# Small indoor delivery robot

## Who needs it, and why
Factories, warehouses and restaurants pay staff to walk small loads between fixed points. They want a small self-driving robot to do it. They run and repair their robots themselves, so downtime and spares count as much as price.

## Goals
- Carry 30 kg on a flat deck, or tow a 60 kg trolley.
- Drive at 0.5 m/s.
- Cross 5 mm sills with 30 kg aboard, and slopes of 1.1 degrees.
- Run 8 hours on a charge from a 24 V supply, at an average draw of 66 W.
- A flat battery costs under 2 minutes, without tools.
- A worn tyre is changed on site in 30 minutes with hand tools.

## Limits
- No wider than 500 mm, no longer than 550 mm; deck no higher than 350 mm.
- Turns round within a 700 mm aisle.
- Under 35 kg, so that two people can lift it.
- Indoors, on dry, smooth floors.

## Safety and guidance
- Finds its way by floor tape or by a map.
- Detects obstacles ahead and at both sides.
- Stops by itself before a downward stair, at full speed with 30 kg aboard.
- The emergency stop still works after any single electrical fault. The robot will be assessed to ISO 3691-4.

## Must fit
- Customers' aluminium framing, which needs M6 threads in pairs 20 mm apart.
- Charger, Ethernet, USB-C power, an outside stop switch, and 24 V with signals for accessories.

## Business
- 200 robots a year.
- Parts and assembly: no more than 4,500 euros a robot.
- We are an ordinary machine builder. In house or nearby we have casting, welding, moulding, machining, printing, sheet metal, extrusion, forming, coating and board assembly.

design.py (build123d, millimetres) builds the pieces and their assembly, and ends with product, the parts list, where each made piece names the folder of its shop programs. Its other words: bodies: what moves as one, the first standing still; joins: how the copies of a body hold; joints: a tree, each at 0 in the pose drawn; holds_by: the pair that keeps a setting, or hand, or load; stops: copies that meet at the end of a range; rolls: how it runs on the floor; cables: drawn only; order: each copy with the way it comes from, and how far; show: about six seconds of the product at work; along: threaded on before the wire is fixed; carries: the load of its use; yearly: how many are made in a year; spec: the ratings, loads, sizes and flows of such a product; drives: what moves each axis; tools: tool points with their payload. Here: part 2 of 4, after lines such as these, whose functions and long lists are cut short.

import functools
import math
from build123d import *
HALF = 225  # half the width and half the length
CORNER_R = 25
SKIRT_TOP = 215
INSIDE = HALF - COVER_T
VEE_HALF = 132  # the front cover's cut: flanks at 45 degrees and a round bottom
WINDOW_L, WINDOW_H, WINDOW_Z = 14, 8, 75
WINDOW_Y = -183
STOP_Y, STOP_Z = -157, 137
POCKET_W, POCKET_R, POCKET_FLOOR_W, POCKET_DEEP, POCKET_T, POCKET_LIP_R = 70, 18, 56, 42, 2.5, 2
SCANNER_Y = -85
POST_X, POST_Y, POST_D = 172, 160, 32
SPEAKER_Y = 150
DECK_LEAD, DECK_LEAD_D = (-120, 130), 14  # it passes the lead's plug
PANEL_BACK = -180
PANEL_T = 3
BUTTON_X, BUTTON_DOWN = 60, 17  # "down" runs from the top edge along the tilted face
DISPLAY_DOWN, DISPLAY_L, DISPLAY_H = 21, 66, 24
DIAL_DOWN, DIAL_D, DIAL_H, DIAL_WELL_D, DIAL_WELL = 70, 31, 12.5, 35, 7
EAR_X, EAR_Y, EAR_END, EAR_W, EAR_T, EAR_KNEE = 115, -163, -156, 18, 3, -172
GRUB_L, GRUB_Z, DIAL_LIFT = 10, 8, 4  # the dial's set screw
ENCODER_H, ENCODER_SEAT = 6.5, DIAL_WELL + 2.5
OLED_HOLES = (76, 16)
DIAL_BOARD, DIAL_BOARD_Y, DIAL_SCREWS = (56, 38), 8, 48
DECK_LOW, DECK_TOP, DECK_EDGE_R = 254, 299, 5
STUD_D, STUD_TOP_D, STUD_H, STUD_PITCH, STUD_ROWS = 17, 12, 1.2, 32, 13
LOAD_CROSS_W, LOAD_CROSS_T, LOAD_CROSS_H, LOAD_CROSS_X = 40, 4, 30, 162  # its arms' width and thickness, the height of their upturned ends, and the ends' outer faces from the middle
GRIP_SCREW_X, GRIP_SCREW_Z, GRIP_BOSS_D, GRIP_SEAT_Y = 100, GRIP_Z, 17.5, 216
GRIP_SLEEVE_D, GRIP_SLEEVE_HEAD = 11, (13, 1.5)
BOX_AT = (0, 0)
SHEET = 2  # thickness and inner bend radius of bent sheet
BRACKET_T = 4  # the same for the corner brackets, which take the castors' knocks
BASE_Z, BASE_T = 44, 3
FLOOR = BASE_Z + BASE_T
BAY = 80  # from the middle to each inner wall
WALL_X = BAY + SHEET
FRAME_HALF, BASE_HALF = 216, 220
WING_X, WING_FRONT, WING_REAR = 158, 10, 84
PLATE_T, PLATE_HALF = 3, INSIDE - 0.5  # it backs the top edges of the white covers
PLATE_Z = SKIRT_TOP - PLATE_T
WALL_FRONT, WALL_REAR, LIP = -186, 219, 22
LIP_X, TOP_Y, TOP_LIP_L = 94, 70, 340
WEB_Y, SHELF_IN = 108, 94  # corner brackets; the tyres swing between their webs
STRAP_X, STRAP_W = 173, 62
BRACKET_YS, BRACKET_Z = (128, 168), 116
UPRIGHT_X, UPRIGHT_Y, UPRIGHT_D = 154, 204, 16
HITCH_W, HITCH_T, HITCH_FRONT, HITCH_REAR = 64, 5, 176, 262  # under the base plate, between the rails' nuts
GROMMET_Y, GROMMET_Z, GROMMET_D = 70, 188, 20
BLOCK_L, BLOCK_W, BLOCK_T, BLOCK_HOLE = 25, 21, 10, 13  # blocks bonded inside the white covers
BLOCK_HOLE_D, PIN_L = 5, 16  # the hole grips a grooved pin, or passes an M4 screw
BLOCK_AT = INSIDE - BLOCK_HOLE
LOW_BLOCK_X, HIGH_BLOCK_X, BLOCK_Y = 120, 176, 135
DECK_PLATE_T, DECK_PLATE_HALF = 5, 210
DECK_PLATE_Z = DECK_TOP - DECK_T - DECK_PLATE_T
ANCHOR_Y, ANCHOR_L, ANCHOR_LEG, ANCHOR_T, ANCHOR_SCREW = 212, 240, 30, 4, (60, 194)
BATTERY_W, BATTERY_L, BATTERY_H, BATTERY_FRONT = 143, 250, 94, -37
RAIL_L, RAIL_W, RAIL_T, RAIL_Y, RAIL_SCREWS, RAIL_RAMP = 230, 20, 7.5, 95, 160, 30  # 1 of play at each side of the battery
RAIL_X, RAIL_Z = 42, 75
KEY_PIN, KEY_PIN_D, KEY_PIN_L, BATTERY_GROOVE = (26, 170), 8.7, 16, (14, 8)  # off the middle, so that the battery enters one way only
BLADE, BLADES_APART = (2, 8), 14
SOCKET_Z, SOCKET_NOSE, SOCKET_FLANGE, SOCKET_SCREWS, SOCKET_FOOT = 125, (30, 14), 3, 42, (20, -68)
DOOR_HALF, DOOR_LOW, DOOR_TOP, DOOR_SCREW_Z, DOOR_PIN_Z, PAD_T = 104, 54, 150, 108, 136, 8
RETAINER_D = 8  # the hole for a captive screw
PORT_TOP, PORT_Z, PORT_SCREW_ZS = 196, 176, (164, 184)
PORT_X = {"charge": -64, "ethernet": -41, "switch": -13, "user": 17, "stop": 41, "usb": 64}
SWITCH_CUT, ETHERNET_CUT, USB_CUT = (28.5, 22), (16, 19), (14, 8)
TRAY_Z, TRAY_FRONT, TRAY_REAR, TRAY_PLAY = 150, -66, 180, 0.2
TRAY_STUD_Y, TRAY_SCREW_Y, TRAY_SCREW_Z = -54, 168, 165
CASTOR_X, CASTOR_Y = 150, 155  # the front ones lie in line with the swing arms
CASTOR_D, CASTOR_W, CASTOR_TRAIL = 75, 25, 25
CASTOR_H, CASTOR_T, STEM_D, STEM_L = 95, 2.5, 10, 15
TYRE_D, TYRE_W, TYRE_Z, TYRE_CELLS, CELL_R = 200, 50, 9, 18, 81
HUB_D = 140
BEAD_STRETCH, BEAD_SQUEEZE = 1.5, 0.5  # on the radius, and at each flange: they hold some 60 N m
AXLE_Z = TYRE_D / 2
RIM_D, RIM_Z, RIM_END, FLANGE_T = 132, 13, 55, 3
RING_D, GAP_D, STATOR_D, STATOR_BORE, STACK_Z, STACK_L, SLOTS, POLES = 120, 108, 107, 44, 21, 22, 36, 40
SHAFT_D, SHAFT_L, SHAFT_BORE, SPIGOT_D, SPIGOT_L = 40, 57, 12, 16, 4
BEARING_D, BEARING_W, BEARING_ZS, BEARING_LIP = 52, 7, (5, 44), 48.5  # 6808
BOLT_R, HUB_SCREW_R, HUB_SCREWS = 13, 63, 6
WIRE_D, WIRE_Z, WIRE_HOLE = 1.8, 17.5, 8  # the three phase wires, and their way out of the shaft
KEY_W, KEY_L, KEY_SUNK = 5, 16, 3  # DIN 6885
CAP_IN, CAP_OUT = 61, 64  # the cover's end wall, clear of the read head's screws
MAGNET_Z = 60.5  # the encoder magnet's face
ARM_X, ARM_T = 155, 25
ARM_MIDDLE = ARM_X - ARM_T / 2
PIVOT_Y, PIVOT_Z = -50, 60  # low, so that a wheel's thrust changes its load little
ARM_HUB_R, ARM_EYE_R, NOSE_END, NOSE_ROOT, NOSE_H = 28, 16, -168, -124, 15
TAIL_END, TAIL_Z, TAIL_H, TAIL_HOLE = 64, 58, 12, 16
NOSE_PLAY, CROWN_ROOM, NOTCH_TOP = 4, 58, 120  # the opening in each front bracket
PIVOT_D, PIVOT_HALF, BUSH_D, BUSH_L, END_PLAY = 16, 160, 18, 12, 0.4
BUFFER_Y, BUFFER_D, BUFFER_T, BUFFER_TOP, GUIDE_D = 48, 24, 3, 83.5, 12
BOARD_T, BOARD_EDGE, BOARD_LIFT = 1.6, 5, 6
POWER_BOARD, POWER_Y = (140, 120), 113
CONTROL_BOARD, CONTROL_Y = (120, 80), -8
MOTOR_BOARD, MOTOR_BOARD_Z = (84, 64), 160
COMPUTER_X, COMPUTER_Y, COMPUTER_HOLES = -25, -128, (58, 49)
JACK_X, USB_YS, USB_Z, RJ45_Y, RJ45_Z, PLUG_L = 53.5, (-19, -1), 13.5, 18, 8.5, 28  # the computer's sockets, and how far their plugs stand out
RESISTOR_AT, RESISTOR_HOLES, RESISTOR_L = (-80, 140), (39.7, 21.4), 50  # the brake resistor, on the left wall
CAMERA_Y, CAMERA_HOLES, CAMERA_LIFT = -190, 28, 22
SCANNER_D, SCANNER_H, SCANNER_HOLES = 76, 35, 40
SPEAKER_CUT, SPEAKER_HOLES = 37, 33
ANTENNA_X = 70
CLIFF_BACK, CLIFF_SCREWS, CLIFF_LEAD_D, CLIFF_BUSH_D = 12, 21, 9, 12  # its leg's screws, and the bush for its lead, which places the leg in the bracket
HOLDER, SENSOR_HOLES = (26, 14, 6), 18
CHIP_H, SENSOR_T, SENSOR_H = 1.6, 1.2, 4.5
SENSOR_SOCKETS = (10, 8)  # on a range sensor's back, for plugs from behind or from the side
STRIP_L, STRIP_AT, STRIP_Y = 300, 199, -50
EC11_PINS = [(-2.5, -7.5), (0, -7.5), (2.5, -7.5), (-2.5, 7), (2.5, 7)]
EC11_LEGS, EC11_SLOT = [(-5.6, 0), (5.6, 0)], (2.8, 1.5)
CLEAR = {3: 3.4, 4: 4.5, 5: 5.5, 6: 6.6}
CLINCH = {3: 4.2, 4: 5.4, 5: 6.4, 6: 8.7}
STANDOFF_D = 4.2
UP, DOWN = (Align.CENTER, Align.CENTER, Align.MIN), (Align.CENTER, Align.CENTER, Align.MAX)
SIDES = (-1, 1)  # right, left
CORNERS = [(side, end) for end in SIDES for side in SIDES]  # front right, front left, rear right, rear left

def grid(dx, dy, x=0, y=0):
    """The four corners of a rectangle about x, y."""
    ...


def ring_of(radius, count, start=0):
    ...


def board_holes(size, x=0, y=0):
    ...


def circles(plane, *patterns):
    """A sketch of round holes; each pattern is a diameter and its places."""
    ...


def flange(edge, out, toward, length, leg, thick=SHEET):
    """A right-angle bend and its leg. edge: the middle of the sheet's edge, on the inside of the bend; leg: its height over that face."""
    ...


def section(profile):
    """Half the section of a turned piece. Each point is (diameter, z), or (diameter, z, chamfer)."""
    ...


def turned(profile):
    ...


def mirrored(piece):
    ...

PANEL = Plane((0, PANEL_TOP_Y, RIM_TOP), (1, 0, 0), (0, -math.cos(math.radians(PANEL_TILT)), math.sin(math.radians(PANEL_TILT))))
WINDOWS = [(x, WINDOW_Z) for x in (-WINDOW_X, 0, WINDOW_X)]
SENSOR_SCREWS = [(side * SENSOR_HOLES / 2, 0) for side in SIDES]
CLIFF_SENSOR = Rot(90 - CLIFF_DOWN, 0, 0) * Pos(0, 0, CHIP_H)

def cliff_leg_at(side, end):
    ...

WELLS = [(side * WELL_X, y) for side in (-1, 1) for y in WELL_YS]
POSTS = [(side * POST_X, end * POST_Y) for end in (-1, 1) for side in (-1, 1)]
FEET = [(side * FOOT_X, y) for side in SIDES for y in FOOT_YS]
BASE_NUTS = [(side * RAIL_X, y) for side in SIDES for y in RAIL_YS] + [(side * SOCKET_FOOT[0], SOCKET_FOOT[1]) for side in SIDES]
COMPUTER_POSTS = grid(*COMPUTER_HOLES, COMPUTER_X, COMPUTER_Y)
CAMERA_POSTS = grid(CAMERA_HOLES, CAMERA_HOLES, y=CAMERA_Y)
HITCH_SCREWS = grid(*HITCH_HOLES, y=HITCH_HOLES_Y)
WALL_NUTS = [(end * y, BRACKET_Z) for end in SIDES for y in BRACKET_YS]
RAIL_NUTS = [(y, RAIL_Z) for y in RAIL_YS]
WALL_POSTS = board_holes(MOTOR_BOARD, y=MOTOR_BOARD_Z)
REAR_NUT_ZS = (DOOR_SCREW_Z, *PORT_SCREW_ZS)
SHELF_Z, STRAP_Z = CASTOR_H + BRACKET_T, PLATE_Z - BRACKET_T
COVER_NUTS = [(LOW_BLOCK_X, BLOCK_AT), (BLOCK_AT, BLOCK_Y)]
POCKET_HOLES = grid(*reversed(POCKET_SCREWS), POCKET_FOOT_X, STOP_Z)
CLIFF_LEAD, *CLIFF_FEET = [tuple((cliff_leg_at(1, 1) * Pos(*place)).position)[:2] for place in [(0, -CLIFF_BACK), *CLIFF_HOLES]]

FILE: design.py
def corner_bracket(front):
    """A shelf, a web, and a strap under the deck post. A rear shelf carries its castor; a front one is open for the swing arm's nose."""
    web, high, tab = WEB_Y + 2 * BRACKET_T, PLATE_Z - 2 * BRACKET_T, WALL_X + 2 * BRACKET_T
    tab_y, tab_l = sum(BRACKET_YS) / 2, 64
    with BuildPart() as bracket:
        with BuildSketch(Plane.XY.offset(CASTOR_H)):
            with Locations((SHELF_IN, web)):
                Rectangle(FRAME_HALF - SHELF_IN, FRAME_HALF - web, align=(Align.MIN, Align.MIN))
            fillet(vertices().group_by(Axis.Y)[-1], 16)
            with Locations((tab, tab_y)):
                Rectangle(SHELF_IN - tab, tab_l, align=(Align.MIN, Align.CENTER))
        extrude(amount=BRACKET_T)
        add(flange((tab, tab_y, SHELF_Z), (-1, 0, 0), (0, 0, 1), tab_l, 28, BRACKET_T))
        add(flange(((SHELF_IN + FRAME_HALF) / 2, web, SHELF_Z), (0, -1, 0), (0, 0, 1), FRAME_HALF - SHELF_IN, 20, BRACKET_T))
        with BuildSketch(Plane.XZ.offset(-WEB_Y)):  # the web narrows to the strap
            inner, outer = STRAP_X - STRAP_W / 2, STRAP_X + STRAP_W / 2
            Polygon((SHELF_IN, SHELF_Z + 10), (FRAME_HALF, SHELF_Z + 10), (FRAME_HALF, 150), (outer, high - 12), (outer, high), (inner, high), (inner, high - 12), (SHELF_IN, SHELF_Z + 20), align=None)
        extrude(amount=-BRACKET_T)
        add(flange((STRAP_X, WEB_Y + BRACKET_T, high), (0, 0, 1), (0, 1, 0), STRAP_W, FRAME_HALF - WEB_Y - BRACKET_T, BRACKET_T))
        upright = (CLEAR[6], [(UPRIGHT_X, UPRIGHT_Y)])
        castor = (CROWN_ROOM, [(ARM_MIDDLE, CASTOR_Y)]) if front else (STEM_D + 0.5, [(CASTOR_X, CASTOR_Y)])
        extrude(circles(Plane.XY.offset(CASTOR_H), castor, (CLINCH[4], COVER_NUTS), upright, (CLEAR[3], CLIFF_FEET), (CLIFF_BUSH_D, [CLIFF_LEAD])), BRACKET_T, mode=Mode.SUBTRACT)
        if front:
            with BuildSketch(Plane.XZ.offset(-WEB_Y)):
                with Locations((ARM_MIDDLE, NOTCH_TOP)):
                    RectangleRounded(ARM_T + 2 * NOSE_PLAY, CASTOR_H, NOSE_PLAY, align=(Align.CENTER, Align.MAX))
            extrude(amount=WEB_Y - CASTOR_Y, mode=Mode.SUBTRACT)
        extrude(circles(Plane.XY.offset(PLATE_Z), (CLEAR[5], [(HIGH_BLOCK_X, BLOCK_AT)]), upright), -BRACKET_T, mode=Mode.SUBTRACT)
        extrude(circles(Plane.YZ.offset(WALL_X), (CLEAR[5], [(y, BRACKET_Z) for y in BRACKET_YS])), BRACKET_T, mode=Mode.SUBTRACT)
        if front:
            extrude(circles(Plane.XZ.offset(-WEB_Y), (CLEAR[4], POCKET_HOLES)), -BRACKET_T, mode=Mode.SUBTRACT)
    return bracket.part


def make_corner_bracket():
    return corner_bracket(front=False)


def make_mirrored_bracket():
    return mirrored(corner_bracket(front=False))


def make_front_bracket():
    return corner_bracket(front=True)


def make_mirrored_front_bracket():
    return mirrored(corner_bracket(front=True))


UPRIGHT_L, UPRIGHT_THREAD = STRAP_Z - SHELF_Z, 16
UPRIGHT_PROFILE = [(0, 0), (UPRIGHT_D, 0, 0.5), (UPRIGHT_D, UPRIGHT_L, 0.5), (0, UPRIGHT_L)]


def tapped(size, pitch, deep):
    """A blind tapped hole that goes down from z = 0, with the run-out of its core drill."""
    return turned([(0, 0), (size, 0), (size, -deep), (size - pitch, -deep), (size - pitch, -deep - 3 * pitch), (0, -deep - 3 * pitch - 0.3 * (size - pitch))])


def make_upright():
    with BuildPart() as upright:
        revolve(section(UPRIGHT_PROFILE), Axis.Z)
        with Locations(Pos(0, 0, UPRIGHT_L), Rot(180, 0, 0)):
            add(tapped(6, 1, UPRIGHT_THREAD), mode=Mode.SUBTRACT)
    return upright.part


def at_corners(*places):
    return [(side * x, end * y) for side, end in CORNERS for x, y in places]


EARS = [(side * EAR_X, EAR_Y) for side in SIDES]
SCANNER_SCREWS = grid(SCANNER_HOLES, SCANNER_HOLES, y=SCANNER_Y)
SPEAKER_SCREWS = grid(SPEAKER_HOLES, SPEAKER_HOLES, y=SPEAKER_Y)


def make_upper_plate():
    with BuildPart() as plate:
        with BuildSketch():
            Rectangle(2 * PLATE_HALF, 2 * PLATE_HALF)
            fillet(vertices(), CORNER_R - HALF + PLATE_HALF)
            with Locations((0, PANEL_BACK + 2)):  # room for the front panel and its buttons
                Rectangle(2 * VEE_HALF + 16, 60, align=(Align.CENTER, Align.MAX), mode=Mode.SUBTRACT)
                RectangleRounded(2 * BAY, 56, 8, mode=Mode.SUBTRACT)
            with Locations((0, 40)):  # service window
                RectangleRounded(140, 130, 16, mode=Mode.SUBTRACT)
            with GridLocations(2 * POST_X + 4, 0, 2, 1):
                RectangleRounded(46, 170, 16, mode=Mode.SUBTRACT)
        extrude(amount=PLATE_T)
        extrude(circles(Plane.XY, (6, POSTS), (CLEAR[6], at_corners((UPRIGHT_X, UPRIGHT_Y))), (CLEAR[5], at_corners((LIP_X, TOP_Y), (HIGH_BLOCK_X, BLOCK_AT), (BLOCK_AT, BLOCK_Y))),
                        (CLINCH[4], WELLS + EARS), (CLEAR[3], SCANNER_SCREWS), (CLINCH[3], SPEAKER_SCREWS), (SPEAKER_CUT, [(0, SPEAKER_Y)]),
                        (GROMMET_D, [(0, SCANNER_Y), DECK_LEAD]), (8, [(side * ANTENNA_X, SPEAKER_Y) for side in SIDES])), PLATE_T, mode=Mode.SUBTRACT)
    return plate.part


TRAY_POSTS = board_holes(POWER_BOARD, y=POWER_Y) + board_holes(CONTROL_BOARD, y=CONTROL_Y)


def make_board_tray():
    """It carries two boards and keeps the battery down. It slides out to the rear: forks at the front, two screws clear of the wheels."""
    y, length, half = (TRAY_FRONT + TRAY_REAR) / 2, TRAY_REAR - TRAY_FRONT, BAY - 2 * SHEET - TRAY_PLAY
    with BuildPart() as tray:
        with Locations((0, y, TRAY_Z)):
            Box(2 * half, length, SHEET, align=UP)
        for side in SIDES:
            add(flange((side * half, y, TRAY_Z + SHEET), (side, 0, 0), (0, 0, 1), length, LIP))
        extrude(circles(Plane.XY.offset(TRAY_Z), (STANDOFF_D, TRAY_POSTS)), SHEET, mode=Mode.SUBTRACT)
        with BuildSketch(Plane.YZ):
            with Locations((TRAY_SCREW_Y, TRAY_SCREW_Z)):
                Circle(CLINCH[4] / 2)
            with Locations((TRAY_FRONT, TRAY_SCREW_Z)):
                SlotCenterToCenter(2 * (TRAY_STUD_Y - TRAY_FRONT + 1), CLEAR[4])
        extrude(amount=BAY, both=True, mode=Mode.SUBTRACT)
    return tray.part


RAIL_SINK = 11  # the heads lie 1 under the face that the battery slides on


def make_battery_rail():
    with BuildPart() as rail:
        with BuildSketch(Plane.XZ):  # a ramp at the bay's mouth leads the battery in
            Polygon((-RAIL_L / 2, 0), (RAIL_L / 2, 0), (RAIL_L / 2 - RAIL_T / math.tan(math.radians(RAIL_RAMP)), RAIL_T), (-RAIL_L / 2, RAIL_T), align=None)
        extrude(amount=RAIL_W / 2, both=True)
        with Locations((0, 0, RAIL_T)), GridLocations(RAIL_SCREWS, 0, 2, 1):
            CounterSinkHole(CLEAR[4] / 2, RAIL_SINK / 2, counter_sink_angle=90)
    return rail.part


SOCKET_HOLES = [(side * SOCKET_SCREWS / 2, SOCKET_Z) for side in SIDES]


def make_socket_bracket():
    edge, width = BATTERY_FRONT - 2 * SHEET, 64
    with BuildPart() as bracket:
        with BuildSketch(Plane.XY.offset(FLOOR)):
            with Locations((0, edge)):
                Rectangle(width, edge - SOCKET_FOOT[1] + 8, align=(Align.CENTER, Align.MAX))
            fillet(vertices().group_by(Axis.Y)[0], 3)
            with Locations((0, SOCKET_FOOT[1])), GridLocations(2 * SOCKET_FOOT[0], 0, 2, 1):
                Circle(CLEAR[4] / 2, mode=Mode.SUBTRACT)
        extrude(amount=SHEET)
        add(flange((0, edge, FLOOR + SHEET), (0, 1, 0), (0, 0, 1), width, SOCKET_Z + 16 - FLOOR - SHEET))
        with BuildSketch(Plane.XZ.offset(-BATTERY_FRONT)):
            with Locations((0, SOCKET_Z)):
                RectangleRounded(SOCKET_NOSE[0] + 1, SOCKET_NOSE[1] + 1, 2)
            with Locations(*SOCKET_HOLES):
                Circle(1.5)
        extrude(amount=SHEET, mode=Mode.SUBTRACT)
    return bracket.part


def make_battery_door():
    with BuildPart() as door:
        with BuildSketch():
            with Locations((0, DOOR_LOW)):
                RectangleRounded(2 * DOOR_HALF, DOOR_TOP - DOOR_LOW, 3, align=(Align.CENTER, Align.MIN))
            with Locations((0, DOOR_SCREW_Z)), GridLocations(2 * LIP_X, 0, 2, 1):
                Circle(RETAINER_D / 2, mode=Mode.SUBTRACT)
            with Locations((0, DOOR_PIN_Z)), GridLocations(2 * LIP_X, 0, 2, 1):  # it hangs on two pins
                SlotOverall(6, CLEAR[4], mode=Mode.SUBTRACT)
        extrude(amount=SHEET)
    return door.part


def make_door_pad():
    with BuildPart() as pad:
        with BuildSketch():
            RectangleRounded(120, 24, 4)
        extrude(amount=PAD_T)
    return pad.part


def make_port_panel():
    with BuildPart() as panel:
        with BuildSketch():
            with Locations((0, DOOR_TOP + 1)):
                RectangleRounded(2 * DOOR_HALF, PORT_TOP - DOOR_TOP - 1, 3, align=(Align.CENTER, Align.MIN))
            with Locations(*[(side * LIP_X, z) for side in SIDES for z in PORT_SCREW_ZS]):
                Circle(CLEAR[4] / 2, mode=Mode.SUBTRACT)
            for port, cut in (("switch", SWITCH_CUT), ("ethernet", ETHERNET_CUT), ("usb", USB_CUT)):
                with Locations((-PORT_X[port], PORT_Z)):
                    Rectangle(*cut, mode=Mode.SUBTRACT)
            with Locations(*[(-PORT_X[port], PORT_Z) for port in ("user", "stop", "charge")]):  # GX16 sockets
                Circle(8.1, mode=Mode.SUBTRACT)
        extrude(amount=SHEET)
    return panel.part


# ---------------------------------------------------------------- suspension

BOLTS = ring_of(BOLT_R, 4, 45)
ARM_PIVOT, ARM_WINDOW = (PIVOT_Y, PIVOT_Z - AXLE_Z), ((-62, -10), 52, 16)  # from the axle; the window's middle, length and width
NOSE_LOW, TAIL_LOW = CASTOR_H - AXLE_Z, TAIL_Z - AXLE_Z


def arm_outline():
    """From the front: the nose over the castor, the eye, the hub, and the tail between two rubber stops."""
    nose_top, tail_top, keel = NOSE_LOW + NOSE_H, TAIL_LOW + TAIL_H, ARM_PIVOT[1] - ARM_EYE_R
    with BuildSketch() as outline:
        Polygon((NOSE_END, nose_top), (NOSE_END, NOSE_LOW), (NOSE_ROOT, NOSE_LOW), (PIVOT_Y - 10, keel), (PIVOT_Y + 10, keel), (WING_FRONT, TAIL_LOW), (TAIL_END, TAIL_LOW), (TAIL_END, tail_top),
                (ARM_HUB_R, tail_top), (ARM_HUB_R, 0), (0, nose_top), align=None)
        Circle(ARM_HUB_R)
        fillet(outline.vertices().filter_by(lambda v: NOSE_END + 1 < v.X < TAIL_END - 1 and abs(v.Y) > 1), 7)
        fillet(outline.vertices().group_by(Axis.X)[0] + outline.vertices().group_by(Axis.X)[-1], 2)
    return outline.sketch


def make_swing_arm():
    """The same on both sides: the motor's spigot enters from either face."""
    with BuildPart() as arm:
        extrude(arm_outline(), -ARM_T)
        with BuildSketch():
            with Locations(ARM_WINDOW[0]):
                SlotOverall(*ARM_WINDOW[1:])
        extrude(amount=-ARM_T, mode=Mode.SUBTRACT)
        extrude(circles(Plane.XY, (SPIGOT_D, [(0, 0)]), (BUSH_D, [ARM_PIVOT]), (5, BOLTS)), -ARM_T, mode=Mode.SUBTRACT)
        chamfer(arm.edges().filter_by(GeomType.CIRCLE).filter_by(lambda e: e.is_closed and e.radius > 5), 0.5)
        extrude(circles(Plane.XZ, (STEM_D, [(-CASTOR_Y, -ARM_T / 2)]), (TAIL_HOLE, [(BUFFER_Y, -ARM_T / 2)])), AXLE_Z, both=True, mode=Mode.SUBTRACT)
    return arm.part


CLIP_X = ARM_X + 1.1  # past the bush's flange
JOURNAL_D, JOURNAL_X, CLIP_GROOVE_D = PIVOT_D - 0.05, ARM_X - ARM_T - 4, 15.2


def make_pivot_shaft():
    half = [(PIVOT_D, JOURNAL_X), (JOURNAL_D, JOURNAL_X), (JOURNAL_D, CLIP_X), (CLIP_GROOVE_D, CLIP_X), (CLIP_GROOVE_D, CLIP_X + 1.1), (JOURNAL_D, CLIP_X + 1.1), (JOURNAL_D, PIVOT_HALF, 1), (0, PIVOT_HALF)]
    return turned(half + [(d, -z, *edge) for d, z, *edge in reversed(half)])


SPACER_L = ARM_X - ARM_T - 1 - END_PLAY - WALL_X
SPACER_PROFILE = [(PIVOT_D + 0.2, 0), (22, 0, 0.5), (22, SPACER_L, 0.5), (PIVOT_D + 0.2, SPACER_L)]


def make_pivot_spacer():
    return turned(SPACER_PROFILE)


GUIDE_L, GUIDE_HEAD, GUIDE_THREAD = BUFFER_TOP - FLOOR, 5, 12
GUIDE_PROFILE = [(0, 0), (GUIDE_D, 0, 0.5), (GUIDE_D, GUIDE_L), (BUFFER_D, GUIDE_L), (BUFFER_D, GUIDE_L + GUIDE_HEAD, 1), (0, GUIDE_L + GUIDE_HEAD)]


def make_stop_post():
    with BuildPart() as post:
        revolve(section(GUIDE_PROFILE), Axis.Z)
        with Locations(Rot(180, 0, 0)):
            add(tapped(6, 1, GUIDE_THREAD), mode=Mode.SUBTRACT)
    return post.part


def tube(outer, inner, length):
    with BuildPart() as piece:
        with BuildSketch():
            Circle(outer / 2)
            Circle(inner / 2, mode=Mode.SUBTRACT)
        extrude(amount=length)
    return piece.part


def make_stop_washer():
    return tube(BUFFER_D, GUIDE_D - 0.4, BUFFER_T)  # stretched over the post


# ---------------------------------------------------------------- wheel motor

# The bearings are pressed into cup and cover by their outer rings, which turn; their inner rings slide onto the shaft. Each locates the wheel one way.
INNER_END, OUTER_END, END_FLOAT, COLLAR_D = BEARING_ZS[0] + BEARING_W, BEARING_ZS[1] + BEARING_W, 0.2, 50
SEAT, OUTER_SEAT = SHAFT_D - 0.02, BEARING_D - 0.02  # g6 and N7
SHAFT_PROFILE = [(SHAFT_BORE, -SPIGOT_L, 0.4), (SPIGOT_D - 0.03, -SPIGOT_L, 0.5), (SPIGOT_D - 0.03, 0), (SEAT, 0, 1), (SEAT, INNER_END), (STATOR_BORE, INNER_END), (STATOR_BORE, STACK_Z - 2),
                 (COLLAR_D, STACK_Z - 2), (COLLAR_D, STACK_Z), (STATOR_BORE - 0.04, STACK_Z), (STATOR_BORE - 0.04, BEARING_ZS[1], 0.5), (SEAT, BEARING_ZS[1]), (SEAT, SHAFT_L, 1), (SHAFT_BORE, SHAFT_L)]
KEY_AT = Plane((STATOR_BORE / 2 - KEY_SUNK, 0, STACK_Z + STACK_L / 2), (0, 0, 1), (1, 0, 0))
READER_SCREWS, BOLT_HEAD = ring_of(BOLT_R, 2), (9, 5)


def make_motor_shaft():
    with BuildPart() as shaft:
        revolve(section(SHAFT_PROFILE), Axis.Z)
        with Locations((0, 0, SHAFT_L)):
            with Locations(*BOLTS):
                CounterBoreHole(CLEAR[5] / 2, BOLT_HEAD[0] / 2, BOLT_HEAD[1])
            with Locations(*READER_SCREWS):
                add(tapped(2, 0.4, 5), mode=Mode.SUBTRACT)
        extrude(circles(Plane.XZ, (WIRE_HOLE, [(0, WIRE_Z)])), -COLLAR_D, mode=Mode.SUBTRACT)  # deburred; the phase wires are potted in it
        with BuildSketch(KEY_AT):
            SlotOverall(KEY_L, KEY_W)
        extrude(amount=2 * KEY_SUNK, mode=Mode.SUBTRACT)
    return shaft.part


BOSS_D, BOSS_Z, CUP_BACK, CUP_FLOOR, RING_STOP_D, CUP_BORE = 62, BEARING_ZS[0] - 2, INNER_END - 4, INNER_END, RING_D - 5, RING_D + 0.04
CUP_PROFILE = [(BEARING_LIP, BOSS_Z), (BOSS_D, BOSS_Z, 1), (BOSS_D, CUP_BACK), (HUB_D, CUP_BACK, 1), (HUB_D, RIM_Z), (RIM_D, RIM_Z), (RIM_D, RIM_END, 0.5),
               (CUP_BORE, RIM_END, 0.5), (CUP_BORE, STACK_Z), (RING_STOP_D, STACK_Z), (RING_STOP_D, CUP_FLOOR), (OUTER_SEAT, CUP_FLOOR, 0.5), (OUTER_SEAT, BEARING_ZS[0]), (BEARING_LIP, BEARING_ZS[0])]
HUB_HOLES = ring_of(HUB_SCREW_R, HUB_SCREWS, 30)


def make_rotor_cup():
    with BuildPart() as cup:
        revolve(section(CUP_PROFILE), Axis.Z)
        with Locations((0, 0, RIM_END)), Locations(*HUB_HOLES):
            add(tapped(3, 0.5, 9), mode=Mode.SUBTRACT)
    return cup.part


MAGNET_D, MAGNET_T, COVER_Z = 6, 2.5, RIM_END + FLANGE_T
COVER_PROFILE = [(0, CAP_OUT), (56, CAP_OUT, 1), (56, CAP_OUT - 3), (76, CAP_OUT - 3, 1), (76, COVER_Z), (HUB_D, COVER_Z, 1), (HUB_D, RIM_END), (RING_D, RIM_END), (RING_D, RIM_END - 2, 0.5),
                 (60, RIM_END - 2), (60, BEARING_ZS[1], 0.5), (OUTER_SEAT, BEARING_ZS[1], 0.5), (OUTER_SEAT, OUTER_END + END_FLOAT), (BEARING_LIP, OUTER_END + END_FLOAT), (BEARING_LIP, CAP_IN),
                 (MAGNET_D + 0.05, CAP_IN), (MAGNET_D + 0.05, MAGNET_Z + MAGNET_T), (0, MAGNET_Z + MAGNET_T)]
ACCESS_D = 9.5


def make_hub_cover():
    with BuildPart() as cover:
        revolve(section(COVER_PROFILE), Axis.Z)
        extrude(circles(Plane.XY, (CLEAR[3], HUB_HOLES), (ACCESS_D, BOLTS)), CAP_OUT, mode=Mode.SUBTRACT)
    return cover.part


def make_tyre():
    low, high = TYRE_Z, TYRE_Z + TYRE_W
    with BuildPart() as tyre:
        with BuildSketch(Plane.XZ):  # the bead is stretched over the rim, and squeezed between cup and cover
            inner, outer = RIM_Z - BEAD_SQUEEZE, RIM_END + BEAD_SQUEEZE
            bead, wall, tread = RIM_D / 2 - BEAD_STRETCH, HUB_D / 2 + 0.3, TYRE_D / 2
            Polygon((bead, inner), (wall, inner), (wall + 1.5, low), (tread, low), (tread, high), (wall + 1.5, high), (wall, outer), (bead, outer), align=None)
            fillet(vertices().group_by(Axis.X)[-1], 16)
            with Locations((tread, (low + high) / 2)), GridLocations(0, 12, 1, 2):
                Rectangle(3, 2, mode=Mode.SUBTRACT)
        revolve(axis=Axis.Z)
        with BuildSketch():
            with PolarLocations(CELL_R, TYRE_CELLS, start_angle=-90):
                SlotOverall(15, 10)
            with PolarLocations(CELL_R - 5, TYRE_CELLS, start_angle=-90 + 180 / TYRE_CELLS):
                Circle(2.5)
        extrude(amount=high, mode=Mode.SUBTRACT)
    return tyre.part


def stator_slots():
    with BuildSketch(Plane.XY.offset(STACK_Z)) as slots:
        with PolarLocations(0, SLOTS):
            Polygon((37, -1.4), (51.5, -2.6), (51.5, 2.6), (37, 1.4), align=None)
    return slots.sketch


def make_stator():
    with BuildPart() as core:
        with BuildSketch(Plane.XY.offset(STACK_Z)):
            Circle(STATOR_D / 2)
            Circle(STATOR_BORE / 2, mode=Mode.SUBTRACT)
            Rectangle(STATOR_BORE / 2 + 2.3, KEY_W, align=(Align.MIN, Align.CENTER), mode=Mode.SUBTRACT)
            with PolarLocations(STATOR_D / 2, SLOTS):
                Rectangle(5, 1.8, mode=Mode.SUBTRACT)
        extrude(amount=STACK_L)
        extrude(stator_slots(), STACK_L, mode=Mode.SUBTRACT)
    return core.part


def make_winding():
    with BuildPart() as winding:
        with Locations((0, 0, STACK_Z - 4), (0, 0, STACK_Z + STACK_L)):
            add(turned([(70, 0, 1.5), (104, 0, 1.5), (104, 4, 1.5), (70, 4, 1.5)]))
        extrude(stator_slots(), STACK_L)
    return winding.part


def make_magnet_ring():
    with BuildPart() as rotor:
        with BuildSketch(Plane.XY.offset(STACK_Z)):
            Circle(RING_D / 2)
            Circle(GAP_D / 2, mode=Mode.SUBTRACT)
            with PolarLocations(GAP_D / 2, POLES):
                Rectangle(5, 1.2, mode=Mode.SUBTRACT)
        extrude(amount=STACK_L)
    return rotor.part


BALL_CIRCLE, BALL_D = 46, 3


def bearing_ring(bore, outer):
    with BuildPart() as ring:
        with BuildSketch(Plane.XZ):
            with Locations(((bore + outer) / 4, BEARING_W / 2)):
                Rectangle((outer - bore) / 2, BEARING_W)
            chamfer(vertices(), 0.3)
            with Locations((BALL_CIRCLE / 2, BEARING_W / 2)):
                Circle(BALL_D * 0.52, mode=Mode.SUBTRACT)
        revolve(axis=Axis.Z)
    return ring.part


def make_inner_ring():
    return bearing_ring(SHAFT_D, BALL_CIRCLE - 0.6 * BALL_D)


def make_outer_ring():
    with BuildPart() as ring:
        add(bearing_ring(BALL_CIRCLE + 0.6 * BALL_D, BEARING_D))
        with Locations((0, 0, BEARING_W / 2)):  # the ball set
            Torus(BALL_CIRCLE / 2 + 0.04, BALL_D * 0.52 - 0.02)
        with Locations((0, 0, 0.5), (0, 0, BEARING_W - 1)):  # seals
            add(tube(BEARING_D - 2, BALL_CIRCLE - 0.6 * BALL_D + 0.1, 0.5))
    return ring.part


def make_key():
    with BuildPart() as key:
        with BuildSketch():
            SlotOverall(KEY_L, KEY_W)
        extrude(amount=KEY_W)
    return key.part


def make_read_head():
    with BuildPart() as head:
        with BuildSketch():
            RectangleRounded(32, 9, 2)
            with Locations(*READER_SCREWS):
                Circle(1.1, mode=Mode.SUBTRACT)
        extrude(amount=1)
        Box(5, 4.4, 2.2, align=UP)
    return head.part


# ---------------------------------------------------------------- circuit boards


def bare_board(size, *holes, y=0, corner=3):
    with BuildPart() as board:
        with BuildSketch():
            with Locations((0, y)):
                RectangleRounded(*size, corner)
        extrude(amount=BOARD_T)
        extrude(circles(Plane.XY, *holes), BOARD_T, mode=Mode.SUBTRACT)
    return board.part


def make_power_board():
    return bare_board(POWER_BOARD, (3.2, board_holes(POWER_BOARD)))


def make_control_board():
    return bare_board(CONTROL_BOARD, (3.2, board_holes(CONTROL_BOARD)))


def make_motor_board():
    return bare_board(MOTOR_BOARD, (3.2, board_holes(MOTOR_BOARD)))


DIAL_BOARD_HOLES = [(side * DIAL_SCREWS / 2, 0) for side in SIDES]


def make_dial_board():
    with BuildPart() as board:
        add(bare_board(DIAL_BOARD, (3.2, DIAL_BOARD_HOLES), (1, EC11_PINS), y=DIAL_BOARD_Y, corner=8))
        with BuildSketch():
            with Locations(*EC11_LEGS):
                SlotOverall(*EC11_SLOT, rotation=90)
        extrude(amount=BOARD_T, mode=Mode.SUBTRACT)
    return board.part


# ---------------------------------------------------------------- bought units

CASTOR_AXLE = Location((0, CASTOR_TRAIL, CASTOR_D / 2 - CASTOR_H), (0, 90, 0))
CROWN_Z, FORK_GAP = -11.5, 30


def make_castor_head():
    with BuildPart() as head:
        with BuildSketch():
            RegularPolygon(16, 6, major_radius=False)
        extrude(amount=-CASTOR_T)
        add(stud(STEM_D, STEM_L))
        king = CROWN_Z - CASTOR_T - 0.1  # upper race, and the king pin that is riveted under the fork
        add(turned([(0, -CASTOR_T), (36, -CASTOR_T), (46, -6.9), (10, -6.9), (10, king), (15, king), (10, king - 2), (0, king - 2)]))
    return head.part

def make_castor_fork():
    axle = CASTOR_AXLE.position
    with BuildPart() as fork:
        with BuildSketch(Plane.XZ):
            with Locations((0, CROWN_Z - CASTOR_H)):
                RectangleRounded(FORK_GAP + 2 * CASTOR_T, 2 * CASTOR_H, 6)
                RectangleRounded(FORK_GAP, 2 * (CASTOR_H - CASTOR_T), 3.5, mode=Mode.SUBTRACT)
        extrude(amount=CASTOR_D, both=True)
        with BuildSketch(Plane.YZ):
            Polygon((-24, CROWN_Z), (-24, CROWN_Z - 10), (axle.Y - 6, axle.Z - 10), (axle.Y + 12, axle.Z - 10), (24, CROWN_Z), align=None)
            fillet(vertices().group_by(Axis.Y)[0], 7)
        extrude(amount=CASTOR_D, both=True, mode=Mode.INTERSECT)
        with Locations((0, 0, CROWN_Z)):
            Cone(25, 23, 4.5, align=UP)
            Cylinder(5.1, 20, mode=Mode.SUBTRACT)
        with Locations(CASTOR_AXLE):
            Cylinder(4, FORK_GAP + 2 * CASTOR_T)
        for side in SIDES:  # the axle bolt's head and nut
            with BuildSketch(Plane(axle + Vector(side * (FORK_GAP / 2 + CASTOR_T), 0, 0), z_dir=(side, 0, 0))):
                RegularPolygon(6.5, 6, major_radius=False)
            extrude(amount=4)
    return fork.part


def make_castor_wheel():
    with BuildPart() as wheel:
        with Locations(CASTOR_AXLE):
            Cylinder(CASTOR_D / 2, CASTOR_W)
            fillet(wheel.edges().filter_by(GeomType.CIRCLE), 6)
            with Locations((0, 0, -CASTOR_W / 2), (0, 0, CASTOR_W / 2)):
                Cylinder(0.33 * CASTOR_D, 12, mode=Mode.SUBTRACT)
            Cylinder(9, FORK_GAP - 0.4)
            Cylinder(4.05, FORK_GAP, mode=Mode.SUBTRACT)
    return wheel.part


def make_battery():
    with BuildPart() as battery:
        with BuildSketch(Plane.XZ):
            RectangleRounded(BATTERY_W, BATTERY_H, 6, align=(Align.CENTER, Align.MIN))
        extrude(amount=-BATTERY_L)
        chamfer(battery.edges().group_by(Axis.Y)[0], 3)
        with Locations((0, 0, SOCKET_Z - FLOOR - RAIL_T)):
            Box(SOCKET_NOSE[0] + 0.4, 25, SOCKET_NOSE[1] + 0.4, mode=Mode.SUBTRACT)
            chamfer(battery.faces().sort_by(Axis.Y)[0].inner_wires()[0].edges(), 2)
            with GridLocations(BLADES_APART, 0, 2, 1):  # its two contacts
                Box(BLADE[0], 46, BLADE[1] + 0.4, mode=Mode.SUBTRACT)
        with Locations((KEY_PIN[0], BATTERY_L / 2)):  # the groove that passes the key pin
            Box(BATTERY_GROOVE[0], BATTERY_L, BATTERY_GROOVE[1], align=UP, mode=Mode.SUBTRACT)
        with Locations((0, BATTERY_L, BATTERY_H - 22)):  # finger grip
            Box(90, 40, 24, mode=Mode.SUBTRACT)
            with Locations((0, -2, 9)):
                Box(90, 4, 6)
    return battery.part


def make_battery_socket():
    with BuildPart() as socket:
        with BuildSketch():
            RectangleRounded(SOCKET_SCREWS + 10, SOCKET_NOSE[1] + 6, 3)
            with GridLocations(SOCKET_SCREWS, 0, 2, 1):  # wide holes: it is set to the battery before its nuts are tightened
                Circle(2, mode=Mode.SUBTRACT)
        extrude(amount=SOCKET_FLANGE)
        with BuildSketch():
            RectangleRounded(*SOCKET_NOSE, 2)
        extrude(amount=14, both=True)
        chamfer(socket.edges().group_by(Axis.Z)[0], 1)
        with GridLocations(BLADES_APART, 0, 2, 1):
            Box(*BLADE, 30, mode=Mode.SUBTRACT)
    return socket.part


def make_socket_blade():
    with BuildPart() as blade:
        with Locations((0, 0, -3)):
            Box(*BLADE, 42)
        chamfer(blade.edges().group_by(Axis.Z)[0], 0.6)
    return blade.part


def make_scanner():
    with BuildPart() as scanner:
        revolve(section([(0, -7), (16, -7), (16, 0), (SCANNER_D, 0), (SCANNER_D, 15, 2), (66, 15), (64, SCANNER_H, 2), (0, SCANNER_H)]), Axis.Z)
        extrude(circles(Plane.XY, (3, grid(SCANNER_HOLES, SCANNER_HOLES))), 7, mode=Mode.SUBTRACT)
    return scanner.part


USB_SHELL, RJ45_BODY = (12, 4.5, 12), (11.7, 8, 15)  # USB-A and RJ45
*USB_JACKS, RJ45_JACK = [Plane((JACK_X, y, z), (0, 1, 0), (1, 0, 0)).location for y, z in [*[(y, USB_Z) for y in USB_YS], (RJ45_Y, RJ45_Z)]]


def make_computer():
    with BuildPart() as computer:
        with BuildSketch():
            with Locations((10, 0)):
                RectangleRounded(85, 56, 3)
            with GridLocations(*COMPUTER_HOLES, 2, 2):
                Circle(1.35, mode=Mode.SUBTRACT)
        extrude(amount=BOARD_T)
        with Locations((0, 0, BOARD_T)):
            with Locations(*[(JACK_X - 8.5, y) for y in USB_YS]):
                Box(17, 14, 16, align=UP)
            with Locations((JACK_X - 10.5, RJ45_Y)):
                Box(21, 16, 13.5, align=UP)
            with Locations((0, 24.5)):  # pin header
                Box(51, 5, 8.5, align=UP)
            with Locations((-21, -24.5)):  # supply
                Box(9, 7, 3.2, align=UP)
            Box(30, 26, 3, align=UP)
            with GridLocations(4, 0, 8, 1):  # heat sink
                Box(1.2, 26, 12, align=UP)
        with Locations(*USB_JACKS):
            Box(*USB_SHELL, align=DOWN, mode=Mode.SUBTRACT)
        with Locations(RJ45_JACK):
            Box(*RJ45_BODY, align=DOWN, mode=Mode.SUBTRACT)
    return computer.part


def lead_plug(nose, grip, lead):
    """The plug of a bought lead; the socket's contact springs grip its nose"""
    with BuildPart() as end:
        with BuildSketch():
            RectangleRounded(*grip, 2.4)
        extrude(amount=PLUG_L - 9)
        with Locations((0, 0, PLUG_L)):
            Cone(lead / 2 + 1.2, lead / 2 + 0.4, 9, align=DOWN)
        Box(nose[0] + 0.04, nose[1] + 0.04, nose[2], align=DOWN)
    return end.part


def make_brake_resistor():
    with BuildPart() as resistor:
        with BuildSketch(Plane.YZ):
            RectangleRounded(16, 16, 2, align=(Align.CENTER, Align.MIN))
            Rectangle(16, 4, align=(Align.CENTER, Align.MIN))
            with Locations((0, 16)), GridLocations(3.5, 0, 4, 1):  # cooling ribs
                Rectangle(1.5, 3, mode=Mode.SUBTRACT)
        extrude(amount=RESISTOR_L / 2, both=True)
        with BuildSketch():
            for end in SIDES:
                with Locations((end * RESISTOR_HOLES[0] / 2, -end * RESISTOR_HOLES[1] / 2)):
                    Rectangle(RESISTOR_L - RESISTOR_HOLES[0], 8)
                    Circle(1.6, mode=Mode.SUBTRACT)
        extrude(amount=2.5)
        with Locations((0, 0, 8)):  # solder lugs
            Box(RESISTOR_L + 20, 4, 1)
    return resistor.part


def make_camera():
    with BuildPart() as camera:
        with BuildSketch():
            RectangleRounded(36, 36, 3)
            with GridLocations(CAMERA_HOLES, CAMERA_HOLES, 2, 2):
                Circle(1.6, mode=Mode.SUBTRACT)
        extrude(amount=BOARD_T)
        Box(16, 16, 6, align=DOWN)
        Cylinder(7, 17, align=DOWN)
        Box(10, 5, 6, align=UP)
    return camera.part


def make_range_sensor():
    with BuildPart() as sensor:
        with BuildSketch():
            RectangleRounded(HOLDER[0] - 2, HOLDER[1] - 2, 2)
            with Locations(*SENSOR_SCREWS):
                Circle(1.2, mode=Mode.SUBTRACT)
        extrude(amount=SENSOR_T)
        Box(5, 2.5, CHIP_H, align=DOWN)
        Box(*SENSOR_SOCKETS, SENSOR_H, align=UP)
    return sensor.part


def make_display():
    with BuildPart() as display:
        with BuildSketch():
            RectangleRounded(OLED_HOLES[0] + 6, DISPLAY_H, 2)
            with GridLocations(*OLED_HOLES, 2, 2):
                Circle(1.2, mode=Mode.SUBTRACT)
        extrude(amount=1.6)
        Box(DISPLAY_L - 2, DISPLAY_H - 2, 2.6, align=DOWN)
        Box(12, 5, 6, align=UP)
    return display.part


def make_speaker():
    with BuildPart() as speaker:
        with BuildSketch():
            RectangleRounded(40, 40, 3)
            with GridLocations(SPEAKER_HOLES, SPEAKER_HOLES, 2, 2):
                Circle(1.6, mode=Mode.SUBTRACT)
        extrude(amount=0.8)
        add(turned([(0, -18), (30, -18, 1), (30, -8), (36, 0), (0, 0)]))
        add(turned([(0, -2.5), (11, -5), (34, 0.8), (0, 0.8)]), mode=Mode.SUBTRACT)
    return speaker.part


def make_antenna():
    return turned([(0, -8), (5, -8), (5, 0), (36, 0), (32, 22, 4), (0, 22)])


def make_light_strip():
    with BuildPart() as strip:
        Box(STRIP_L, 10, 1, align=UP)
        with GridLocations(STRIP_L / 9, 0, 9, 1):
            Box(5, 5, 2.6, align=UP)
    return strip.part


LIGHT_SOCKET = (14, 12, 8)


def make_light_socket():
    with BuildPart() as socket:
        Box(*LIGHT_SOCKET, align=UP)
        with Locations((0, 0, LIGHT_SOCKET[2])):
            Box(10, 5, 5, align=DOWN, mode=Mode.SUBTRACT)
    return socket.part


STOP_RISE, STOP_TRAVEL, STOP_DEEP = 39, 5, 47


def make_stop_body():
    return turned([(0, -14), (22, -14), (22, 0), (29.5, 0), (29.5, 11, 1.2), (18.3, 11), (18.3, 4), (0, 4)])


def make_stop_head():
    with BuildPart() as head:
        revolve(section([(0, 10), (18, 10), (18, 20), (34, 20), (34, 29), (40, 31), (40, STOP_RISE - 1), (0, STOP_RISE)]), Axis.Z)
        fillet(head.edges().filter_by(GeomType.CIRCLE).sort_by(Axis.Z)[-1], 2.5)
        with Locations((0, 0, 20)), PolarLocations(20, 8):  # grips to twist it free
            Cylinder(4, 9, align=UP, mode=Mode.SUBTRACT)
    return head.part


def make_stop_contacts():
    with BuildPart() as contacts:
        with Locations((0, 0, -14)):
            Box(30, 38, 8, align=DOWN)
            with GridLocations(10.4, 0, 2, 1):
                Box(10, 38, STOP_DEEP - 14, align=DOWN)
        with Locations((0, 0, -STOP_DEEP)), GridLocations(10.4, 26, 2, 2):
            Cylinder(2.75, 3, mode=Mode.SUBTRACT)
    return contacts.part


def make_stop_nut():
    return tube(29, 22, 6)


BUTTON_TRAVEL, BUTTON_DEEP = 3, 30


def make_button_body():
    return turned([(0, -BUTTON_DEEP), (18, -BUTTON_DEEP), (18, -16), (22, -16), (22, 0), (25, 0), (25, 2.2, 1), (17.2, 2.2), (17.2, -3.4), (0, -3.4)])


def make_button_cap():
    return turned([(0, -0.3), (17, -0.3), (17, 2.5, 0.3), (0, 2.5)])


def thin_nut(flats, thread, thick):
    with BuildPart() as nut:
        with BuildSketch():
            RegularPolygon(flats / 2, 6, major_radius=False)
            Circle(thread / 2, mode=Mode.SUBTRACT)
        extrude(amount=thick)
    return nut.part


def make_encoder_body():
    with BuildPart() as body:
        Box(12, 13.2, ENCODER_H, align=DOWN)
        with Locations((0, 0, -ENCODER_H + 1.5)), Locations(*EC11_PINS):
            Cylinder(0.45, 5, align=DOWN)
            Box(0.9, 3, 0.6)
        with Locations((0, 0, -ENCODER_H)), Locations(*EC11_LEGS):  # its two mounting legs
            Box(0.4, 2, 3.5, align=DOWN)
        Cylinder(3.5, 7, align=UP)
        Cylinder(2.55, 7, align=UP, mode=Mode.SUBTRACT)
    return body.part


def make_encoder_shaft():
    with BuildPart() as shaft:
        revolve(section([(0, 0.1), (5, 0.1), (5, 7.5), (6, 7.5), (6, 15, 0.5), (0, 15)]), Axis.Z)
        with Locations((0, 1.5, 8)):
            Box(6, 3, 7, align=(Align.CENTER, Align.MIN, Align.MIN), mode=Mode.SUBTRACT)
    return shaft.part


def snap_in(cut, rim, deep):
    """A unit that snaps into a rectangular cut-out: its rim lies on the panel, and a barb at each end catches behind it."""
    with BuildPart() as unit:
        with BuildSketch():
            RectangleRounded(cut[0] + rim, cut[1] + rim, 1.5)
        extrude(amount=2)
        Box(cut[0] - 0.2, cut[1] - 0.2, deep, align=DOWN)
        with BuildSketch(Plane.XZ):
            Polygon((cut[0] / 2 + 0.5, -SHEET), (-cut[0] / 2 - 0.5, -SHEET), (0.1 - cut[0] / 2, -8), (cut[0] / 2 - 0.1, -8), align=None)
        extrude(amount=cut[1] / 4, both=True)
    return unit.part


def make_main_switch():
    with BuildPart() as switch:
        add(snap_in(SWITCH_CUT, 3, 17))
        with BuildSketch(Plane.XZ):
            Polygon((-11, 2), (11, 2), (11, 6), (0, 3.5), (-11, 3), align=None)
        extrude(amount=8.5, both=True)
        with Locations((0, 0, -17)), GridLocations(10, 11, 2, 2):
            Box(0.8, 6.3, 9, align=DOWN)
    return switch.part


def make_ethernet_port():
    with BuildPart() as port:
        add(snap_in(ETHERNET_CUT, 3, 28))
        Box(11.8, 8.2, 28, mode=Mode.SUBTRACT)  # RJ45
        with Locations((0, -5)):
            Box(6, 3, 28, mode=Mode.SUBTRACT)
    return port.part


def make_usb_port():
    with BuildPart() as port:
        add(snap_in(USB_CUT, 3, 14))
        with BuildSketch():
            SlotOverall(8.4, 2.6)  # USB Type-C
        extrude(amount=5, both=True, mode=Mode.SUBTRACT)
    return port.part


def round_socket(pins):
    """GX16, with its flange behind the panel at z = 0."""
    with BuildPart() as socket:
        revolve(section([(0, -7.5), (16, -7.5), (16, -2.5), (19, -2.5), (19, 0), (16, 0), (16, 11.5, 0.5), (13.2, 11.5), (13.2, 2), (0, 2)]), Axis.Z)
        with PolarLocations(3.8, pins):
            Cylinder(0.5, 8, align=UP)
            Cylinder(0.9, 12, align=DOWN)
    return socket.part


def make_bridging_plug():
    """It closes the stop loop while no outside switch is plugged in."""
    with BuildPart() as plug:
        revolve(section([(0, 4), (13, 4), (13, 11.5), (16, 11.5), (16, 5.5), (19.5, 5.5), (19.5, 14, 1), (0, 14)]), Axis.Z)
        with PolarLocations(3.8, 3):
            Cylinder(0.5, 9, align=UP, mode=Mode.SUBTRACT)
    return plug.part


def make_cable_clip():
    with BuildPart() as clip:
        with BuildSketch():
            RectangleRounded(16, 16, 2)
        extrude(amount=1.5)
        Box(6, 7, 7, align=UP)
        with Locations((0, 0, 1.5)):
            Box(6, 4, 4, align=UP, mode=Mode.SUBTRACT)
            Box(6, 2, 6, align=UP, mode=Mode.SUBTRACT)
    return clip.part


# ---------------------------------------------------------------- standard parts

BUTTON_HEADS = {2.5: (4.7, 1.5, 1.5), 3: (5.7, 1.65, 2), 4: (7.6, 2.2, 2.5), 5: (9.5, 2.75, 3), 6: (10.5, 3.3, 4)}  # across, high, key
CAP_HEADS = {2: (3.8, 2, 1.5), 5: (8.5, 5, 4), 6: (10, 6, 5)}
SUNK_HEADS = {4: (8.96, 2.48, 2.5), 5: (11.2, 3.1, 3), 6: (13.44, 3.72, 4)}
PAN_HEADS = {2.2: (4.2, 1.8, 1.5), 2.9: (5.5, 2.4, 2)}
STEM_WASHER = (20, 10.5, 2)
CLINCH_BODIES = {3: (6.3, 1.5), 4: (7.9, 2), 5: (8.7, 2), 6: (11, 4)}


def screw(size, length, head, key):
    top = head[-1][1]
    with BuildPart() as piece:
        revolve(section([(0, -length), (size, -length, size / 10), *head, (0, top)]), Axis.Z)
        with BuildSketch(Plane.XY.offset(top)):
            RegularPolygon(key / 2, 6, major_radius=False)
        extrude(amount=-0.3 * size, mode=Mode.SUBTRACT)
    return piece.part


def button_screw(size, length):
    across, high, key = {**BUTTON_HEADS, **PAN_HEADS}[size]
    return screw(size, length, [(size, 0), (across, 0), (across, 0.2 * high), (0.84 * across, 0.62 * high), (0.5 * across, high)], key)


def cap_screw(size, length):
    across, high, key = CAP_HEADS[size]
    return screw(size, length, [(size, 0), (across, 0), (across, high, size / 12)], key)


def sunk_screw(size, length):
    across, high, key = SUNK_HEADS[size]
    return screw(size, length, [(size, -high), (across, 0)], key)


def make_screw_retainer():
    """The captive screw's sleeve, which is clinched into the door. Its inside is left out"""
    return turned([(4.2, 0.2 - SHEET), (RETAINER_D, 0.2 - SHEET), (RETAINER_D, 0), (10.5, 0), (10.5, 4), (4.2, 4)])


def make_thumb_screw():
    return turned([(0, -8), (4, -8, 0.4), (4, 4), (13, 4, 0.3), (13, 11.5, 0.6), (0, 11.5)])


def clinch_nut(size):
    across, high = CLINCH_BODIES[size]
    return turned([(size, -0.9), (CLINCH[size], -0.9), (CLINCH[size], 0), (across, 0), (across, high), (size, high)])


def standoff(size, length):
    return tube(STANDOFF_D, size, length)


def stud(size, length):
    return turned([(0, 0), (size, 0), (size, length, size / 10), (0, length)])


def pin(diameter, length, edge):
    return turned([(0, 0), (diameter, 0, edge), (diameter, length, edge), (0, length)])


def make_grooved_pin():
    with BuildPart() as grooved:
        add(pin(5, PIN_L, 0.5))
        with Locations((0, 0, 1)), PolarLocations(2.3, 3):  # the grooves raise three ridges, 5.2 across
            Cylinder(0.3, 7, align=UP)
    return grooved.part


def make_grip_sleeve():
    (across, high), length = GRIP_SLEEVE_HEAD, GRIP_SEAT_Y - ANCHOR_Y
    return turned([(CLEAR[6], 0), (GRIP_SLEEVE_D, 0, 0.3), (GRIP_SLEEVE_D, length), (across, length), (across, length + high), (CLEAR[6], length + high)])


def make_insert():
    return turned([(4, -6), (5, -6), (5, 0), (4, 0)])


def make_bush():
    return turned([(PIVOT_D, 1 - BUSH_L), (BUSH_D + 0.05, 1 - BUSH_L, 0.4), (BUSH_D + 0.05, 0), (24, 0), (24, 1), (PIVOT_D, 1)])


def make_circlip():
    inner = CLIP_GROOVE_D / 2
    with BuildPart() as clip:
        with BuildSketch():
            with Locations((0, 0.4)):
                Circle(inner + 1.8)
            with Locations((0, -inner - 0.6)):
                RectangleRounded(10, 5, 1)
            Circle(inner, mode=Mode.SUBTRACT)
            Rectangle(3.3, 2 * inner, align=(Align.CENTER, Align.MAX), mode=Mode.SUBTRACT)
            with Locations((0, -inner - 1.4)), GridLocations(6.7, 0, 2, 1):
                Circle(0.85, mode=Mode.SUBTRACT)
        extrude(amount=1)
    return clip.part


def make_grommet(sheet):
    with BuildPart() as grommet:
        with Locations((0, 0, 1), (0, 0, -sheet - 1)):
            Cylinder(GROMMET_D / 2 + 1.5, 2)
        fillet(grommet.edges(), 0.8)
        Cylinder(GROMMET_D / 2, sheet, align=DOWN)
        Cylinder(GROMMET_D / 2 - 2.5, 6 * sheet, mode=Mode.SUBTRACT)
    return grommet.part


# ---------------------------------------------------------------- where the copies go

X, Y, Z = Vector(1, 0, 0), Vector(0, 1, 0), Vector(0, 0, 1)
FLIP = Rot(0, 180, 0)


def facing(point, way, along=None):
    """A place whose z points that way."""
    return Plane(origin=point, x_dir=along, z_dir=way).location


def upward(places, z):
    return [Pos(x, y, z) for x, y in places]


def downward(places, z):
    return [Pos(x, y, z) * FLIP for x, y in places]


def on_walls(places, x, out=1):
    """The same places (y, z) on the right wall and on the left one."""
    return [facing((side * x, y, z), side * out * X, side * Y) for side in SIDES for y, z in places]


def on_each(units, places=((0, 0),), z=0, turn=Location()):
    return [unit * Pos(x, y, z) * turn for unit in units for x, y in places]


MOTORS = on_walls([(0, AXLE_Z)], ARM_X)
CASTORS = [Pos(side * (CASTOR_X if end > 0 else ARM_MIDDLE), end * CASTOR_Y, CASTOR_H) for side, end in CORNERS]
POCKET = facing((-INSIDE, STOP_Y, STOP_Z), -X, -Y)
STOP = POCKET * Pos(0, 0, -POCKET_DEEP)
BUTTONS = on_each([PANEL.location], [(side * BUTTON_X, -BUTTON_DOWN) for side in SIDES])
ENCODER = PANEL.location * Pos(0, -DIAL_DOWN, -ENCODER_SEAT)
DIAL = ENCODER * Pos(0, 0, DIAL_LIFT)
DISPLAY = PANEL.location * Pos(0, -DISPLAY_DOWN, -PANEL_T - 5) * FLIP
BOARD_Z, COMPUTER_Z, CAMERA_Z = TRAY_Z + SHEET + BOARD_LIFT, BASE_Z + 10, FLOOR + CAMERA_LIFT
POWER, CONTROL, DIAL_PCB = Pos(0, POWER_Y, BOARD_Z), Pos(0, CONTROL_Y, BOARD_Z), ENCODER * Pos(0, 0, -ENCODER_H) * FLIP
DRIVERS = on_walls([(0, MOTOR_BOARD_Z)], WALL_X + BOARD_LIFT)
COMPUTER, RESISTOR = Pos(COMPUTER_X, COMPUTER_Y, COMPUTER_Z), facing((WALL_X, *RESISTOR_AT), X, Y)
LIGHTS = facing((-STRIP_AT + 20, DECK_LEAD[1], DECK_PLATE_Z), -Z, X)
SOCKET = facing((0, BATTERY_FRONT - SHEET, SOCKET_Z), -Y, X)
REAR = facing((0, WALL_REAR, 0), Y, -X)
PORTS = {port: REAR * Pos(-x, PORT_Z) for port, x in PORT_X.items()}
ROUND_PORTS = [PORTS[port] for port in ("user", "stop", "charge")]
COVER_TURNS = [Rot(0, 0, a) for a in (0, 180, -90, 90)]  # front, rear, right, left
LOW_BLOCKS = [turn * Pos(side * x, -BLOCK_AT, CASTOR_H - BLOCK_T) for turn, x in zip(COVER_TURNS, (LOW_BLOCK_X, LOW_BLOCK_X, BLOCK_Y, BLOCK_Y)) for side in SIDES]
HIGH_BLOCKS = [turn * Pos(side * x, -BLOCK_AT, STRAP_Z - BLOCK_T) for turn, x in zip(COVER_TURNS, (HIGH_BLOCK_X, HIGH_BLOCK_X, BLOCK_Y, BLOCK_Y)) for side in SIDES]
OBSTACLE = [facing((x, -INSIDE, z), Y, X) for x, z in WINDOWS] + on_walls([(WINDOW_Y, WINDOW_Z)], INSIDE, -1)
CLIFF_LEGS = [cliff_leg_at(side, end) for side, end in CORNERS]
SENSORS = on_each(OBSTACLE, z=HOLDER[2]) + on_each(CLIFF_LEGS, turn=CLIFF_SENSOR)
FLOOR_RAILS = [Pos(side * RAIL_X, RAIL_Y, FLOOR) * Rot(0, 0, 90) for side in SIDES]
SIDE_RAILS = [facing((side * BAY, RAIL_Y, RAIL_Z), -side * X, Y) for side in SIDES]
RAIL_HOLES = [(side * RAIL_SCREWS / 2, 0) for side in SIDES]
BOX = Pos(*BOX_AT, DECK_TOP + STUD_H + LOAD_CROSS_T)
DECK_PLATE_TOP = DECK_PLATE_Z + DECK_PLATE_T

AT = {
    "Upright": upward(at_corners((UPRIGHT_X, UPRIGHT_Y)), SHELF_Z),
    "Battery rail": FLOOR_RAILS + SIDE_RAILS,
    "Rail screw": on_each(FLOOR_RAILS + SIDE_RAILS, RAIL_HOLES, RAIL_T - (RAIL_SINK - SUNK_HEADS[4][0]) / 2),
    "Rail nut": on_walls(RAIL_NUTS, WALL_X),
    "Base nut": downward(BASE_NUTS, BASE_Z),
    "Foot nut": upward(FEET, FLOOR + SHEET),
    "Foot screw": downward(FEET, BASE_Z),
    "Hitch nut": upward(HITCH_SCREWS, FLOOR),
    "Hitch screw": downward(HITCH_SCREWS, BASE_Z - HITCH_T),
    "Bracket nut": on_walls(WALL_NUTS, BAY, -1),
    "Bracket screw": on_walls(WALL_NUTS, WALL_X + BRACKET_T),
    "Wall top nut": downward([(side * LIP_X, end * TOP_Y) for side in SIDES for end in SIDES], PLATE_Z - SHEET),
    "Plate screw": upward(at_corners((LIP_X, TOP_Y)), SKIRT_TOP),
    "Rear nut": [facing((side * LIP_X, WALL_REAR - SHEET, z), -Y) for side in SIDES for z in REAR_NUT_ZS],
    "Wall standoff": on_walls(WALL_POSTS, BAY),
    "Grommet": on_walls([(end * GROMMET_Y, GROMMET_Z) for end in SIDES], WALL_X),
    "Upright foot screw": downward(at_corners((UPRIGHT_X, UPRIGHT_Y)), CASTOR_H),
    "Upright head screw": upward(at_corners((UPRIGHT_X, UPRIGHT_Y)), SKIRT_TOP),
    "Castor washer": on_each(CASTORS[2:], z=BRACKET_T),
    "Castor nut": on_each(CASTORS[2:], z=BRACKET_T + STEM_WASHER[2]),
    "Cover nut": upward(at_corners(*COVER_NUTS), SHELF_Z),
    "Post stud": upward(POSTS, PLATE_Z),
    "Castor head": CASTORS,
    "Castor fork": CASTORS,
    "Castor wheel": CASTORS,
    "Socket foot screw": upward(BASE_NUTS[-2:], FLOOR + SHEET),
    "Socket stud": on_each([SOCKET], [(x, 0) for x, _ in SOCKET_HOLES], -SHEET),
    "Socket stud nut": on_each([SOCKET], [(x, 0) for x, _ in SOCKET_HOLES], SOCKET_FLANGE),
    "Socket blade": on_each([SOCKET], [(side * BLADES_APART / 2, 0) for side in SIDES]),
    "Tray stud": on_walls([(TRAY_STUD_Y, TRAY_SCREW_Z)], WALL_X, -1),
    "Tray nut": on_walls([(TRAY_SCREW_Y, TRAY_SCREW_Z)], BAY - SHEET - TRAY_PLAY, -1),
    "Tray screw": on_walls([(TRAY_SCREW_Y, TRAY_SCREW_Z)], WALL_X),
    "Tray standoff": upward(TRAY_POSTS, TRAY_Z),
    "Tray board screw": upward(TRAY_POSTS, BOARD_Z + BOARD_T),
    "Motor board": DRIVERS,
    "Motor board screw": on_each(DRIVERS, board_holes(MOTOR_BOARD), BOARD_T),
    "Computer standoff": upward(COMPUTER_POSTS, BASE_Z),
    "Computer screw": upward(COMPUTER_POSTS, COMPUTER_Z + BOARD_T),
    "Camera standoff": upward(CAMERA_POSTS, BASE_Z),
    "Camera screw": upward(CAMERA_POSTS, CAMERA_Z + BOARD_T),
    "Port screw": on_each([REAR], [(side * LIP_X, z) for side in SIDES for z in PORT_SCREW_ZS], SHEET),
    "Socket nut": on_each(ROUND_PORTS, z=SHEET),
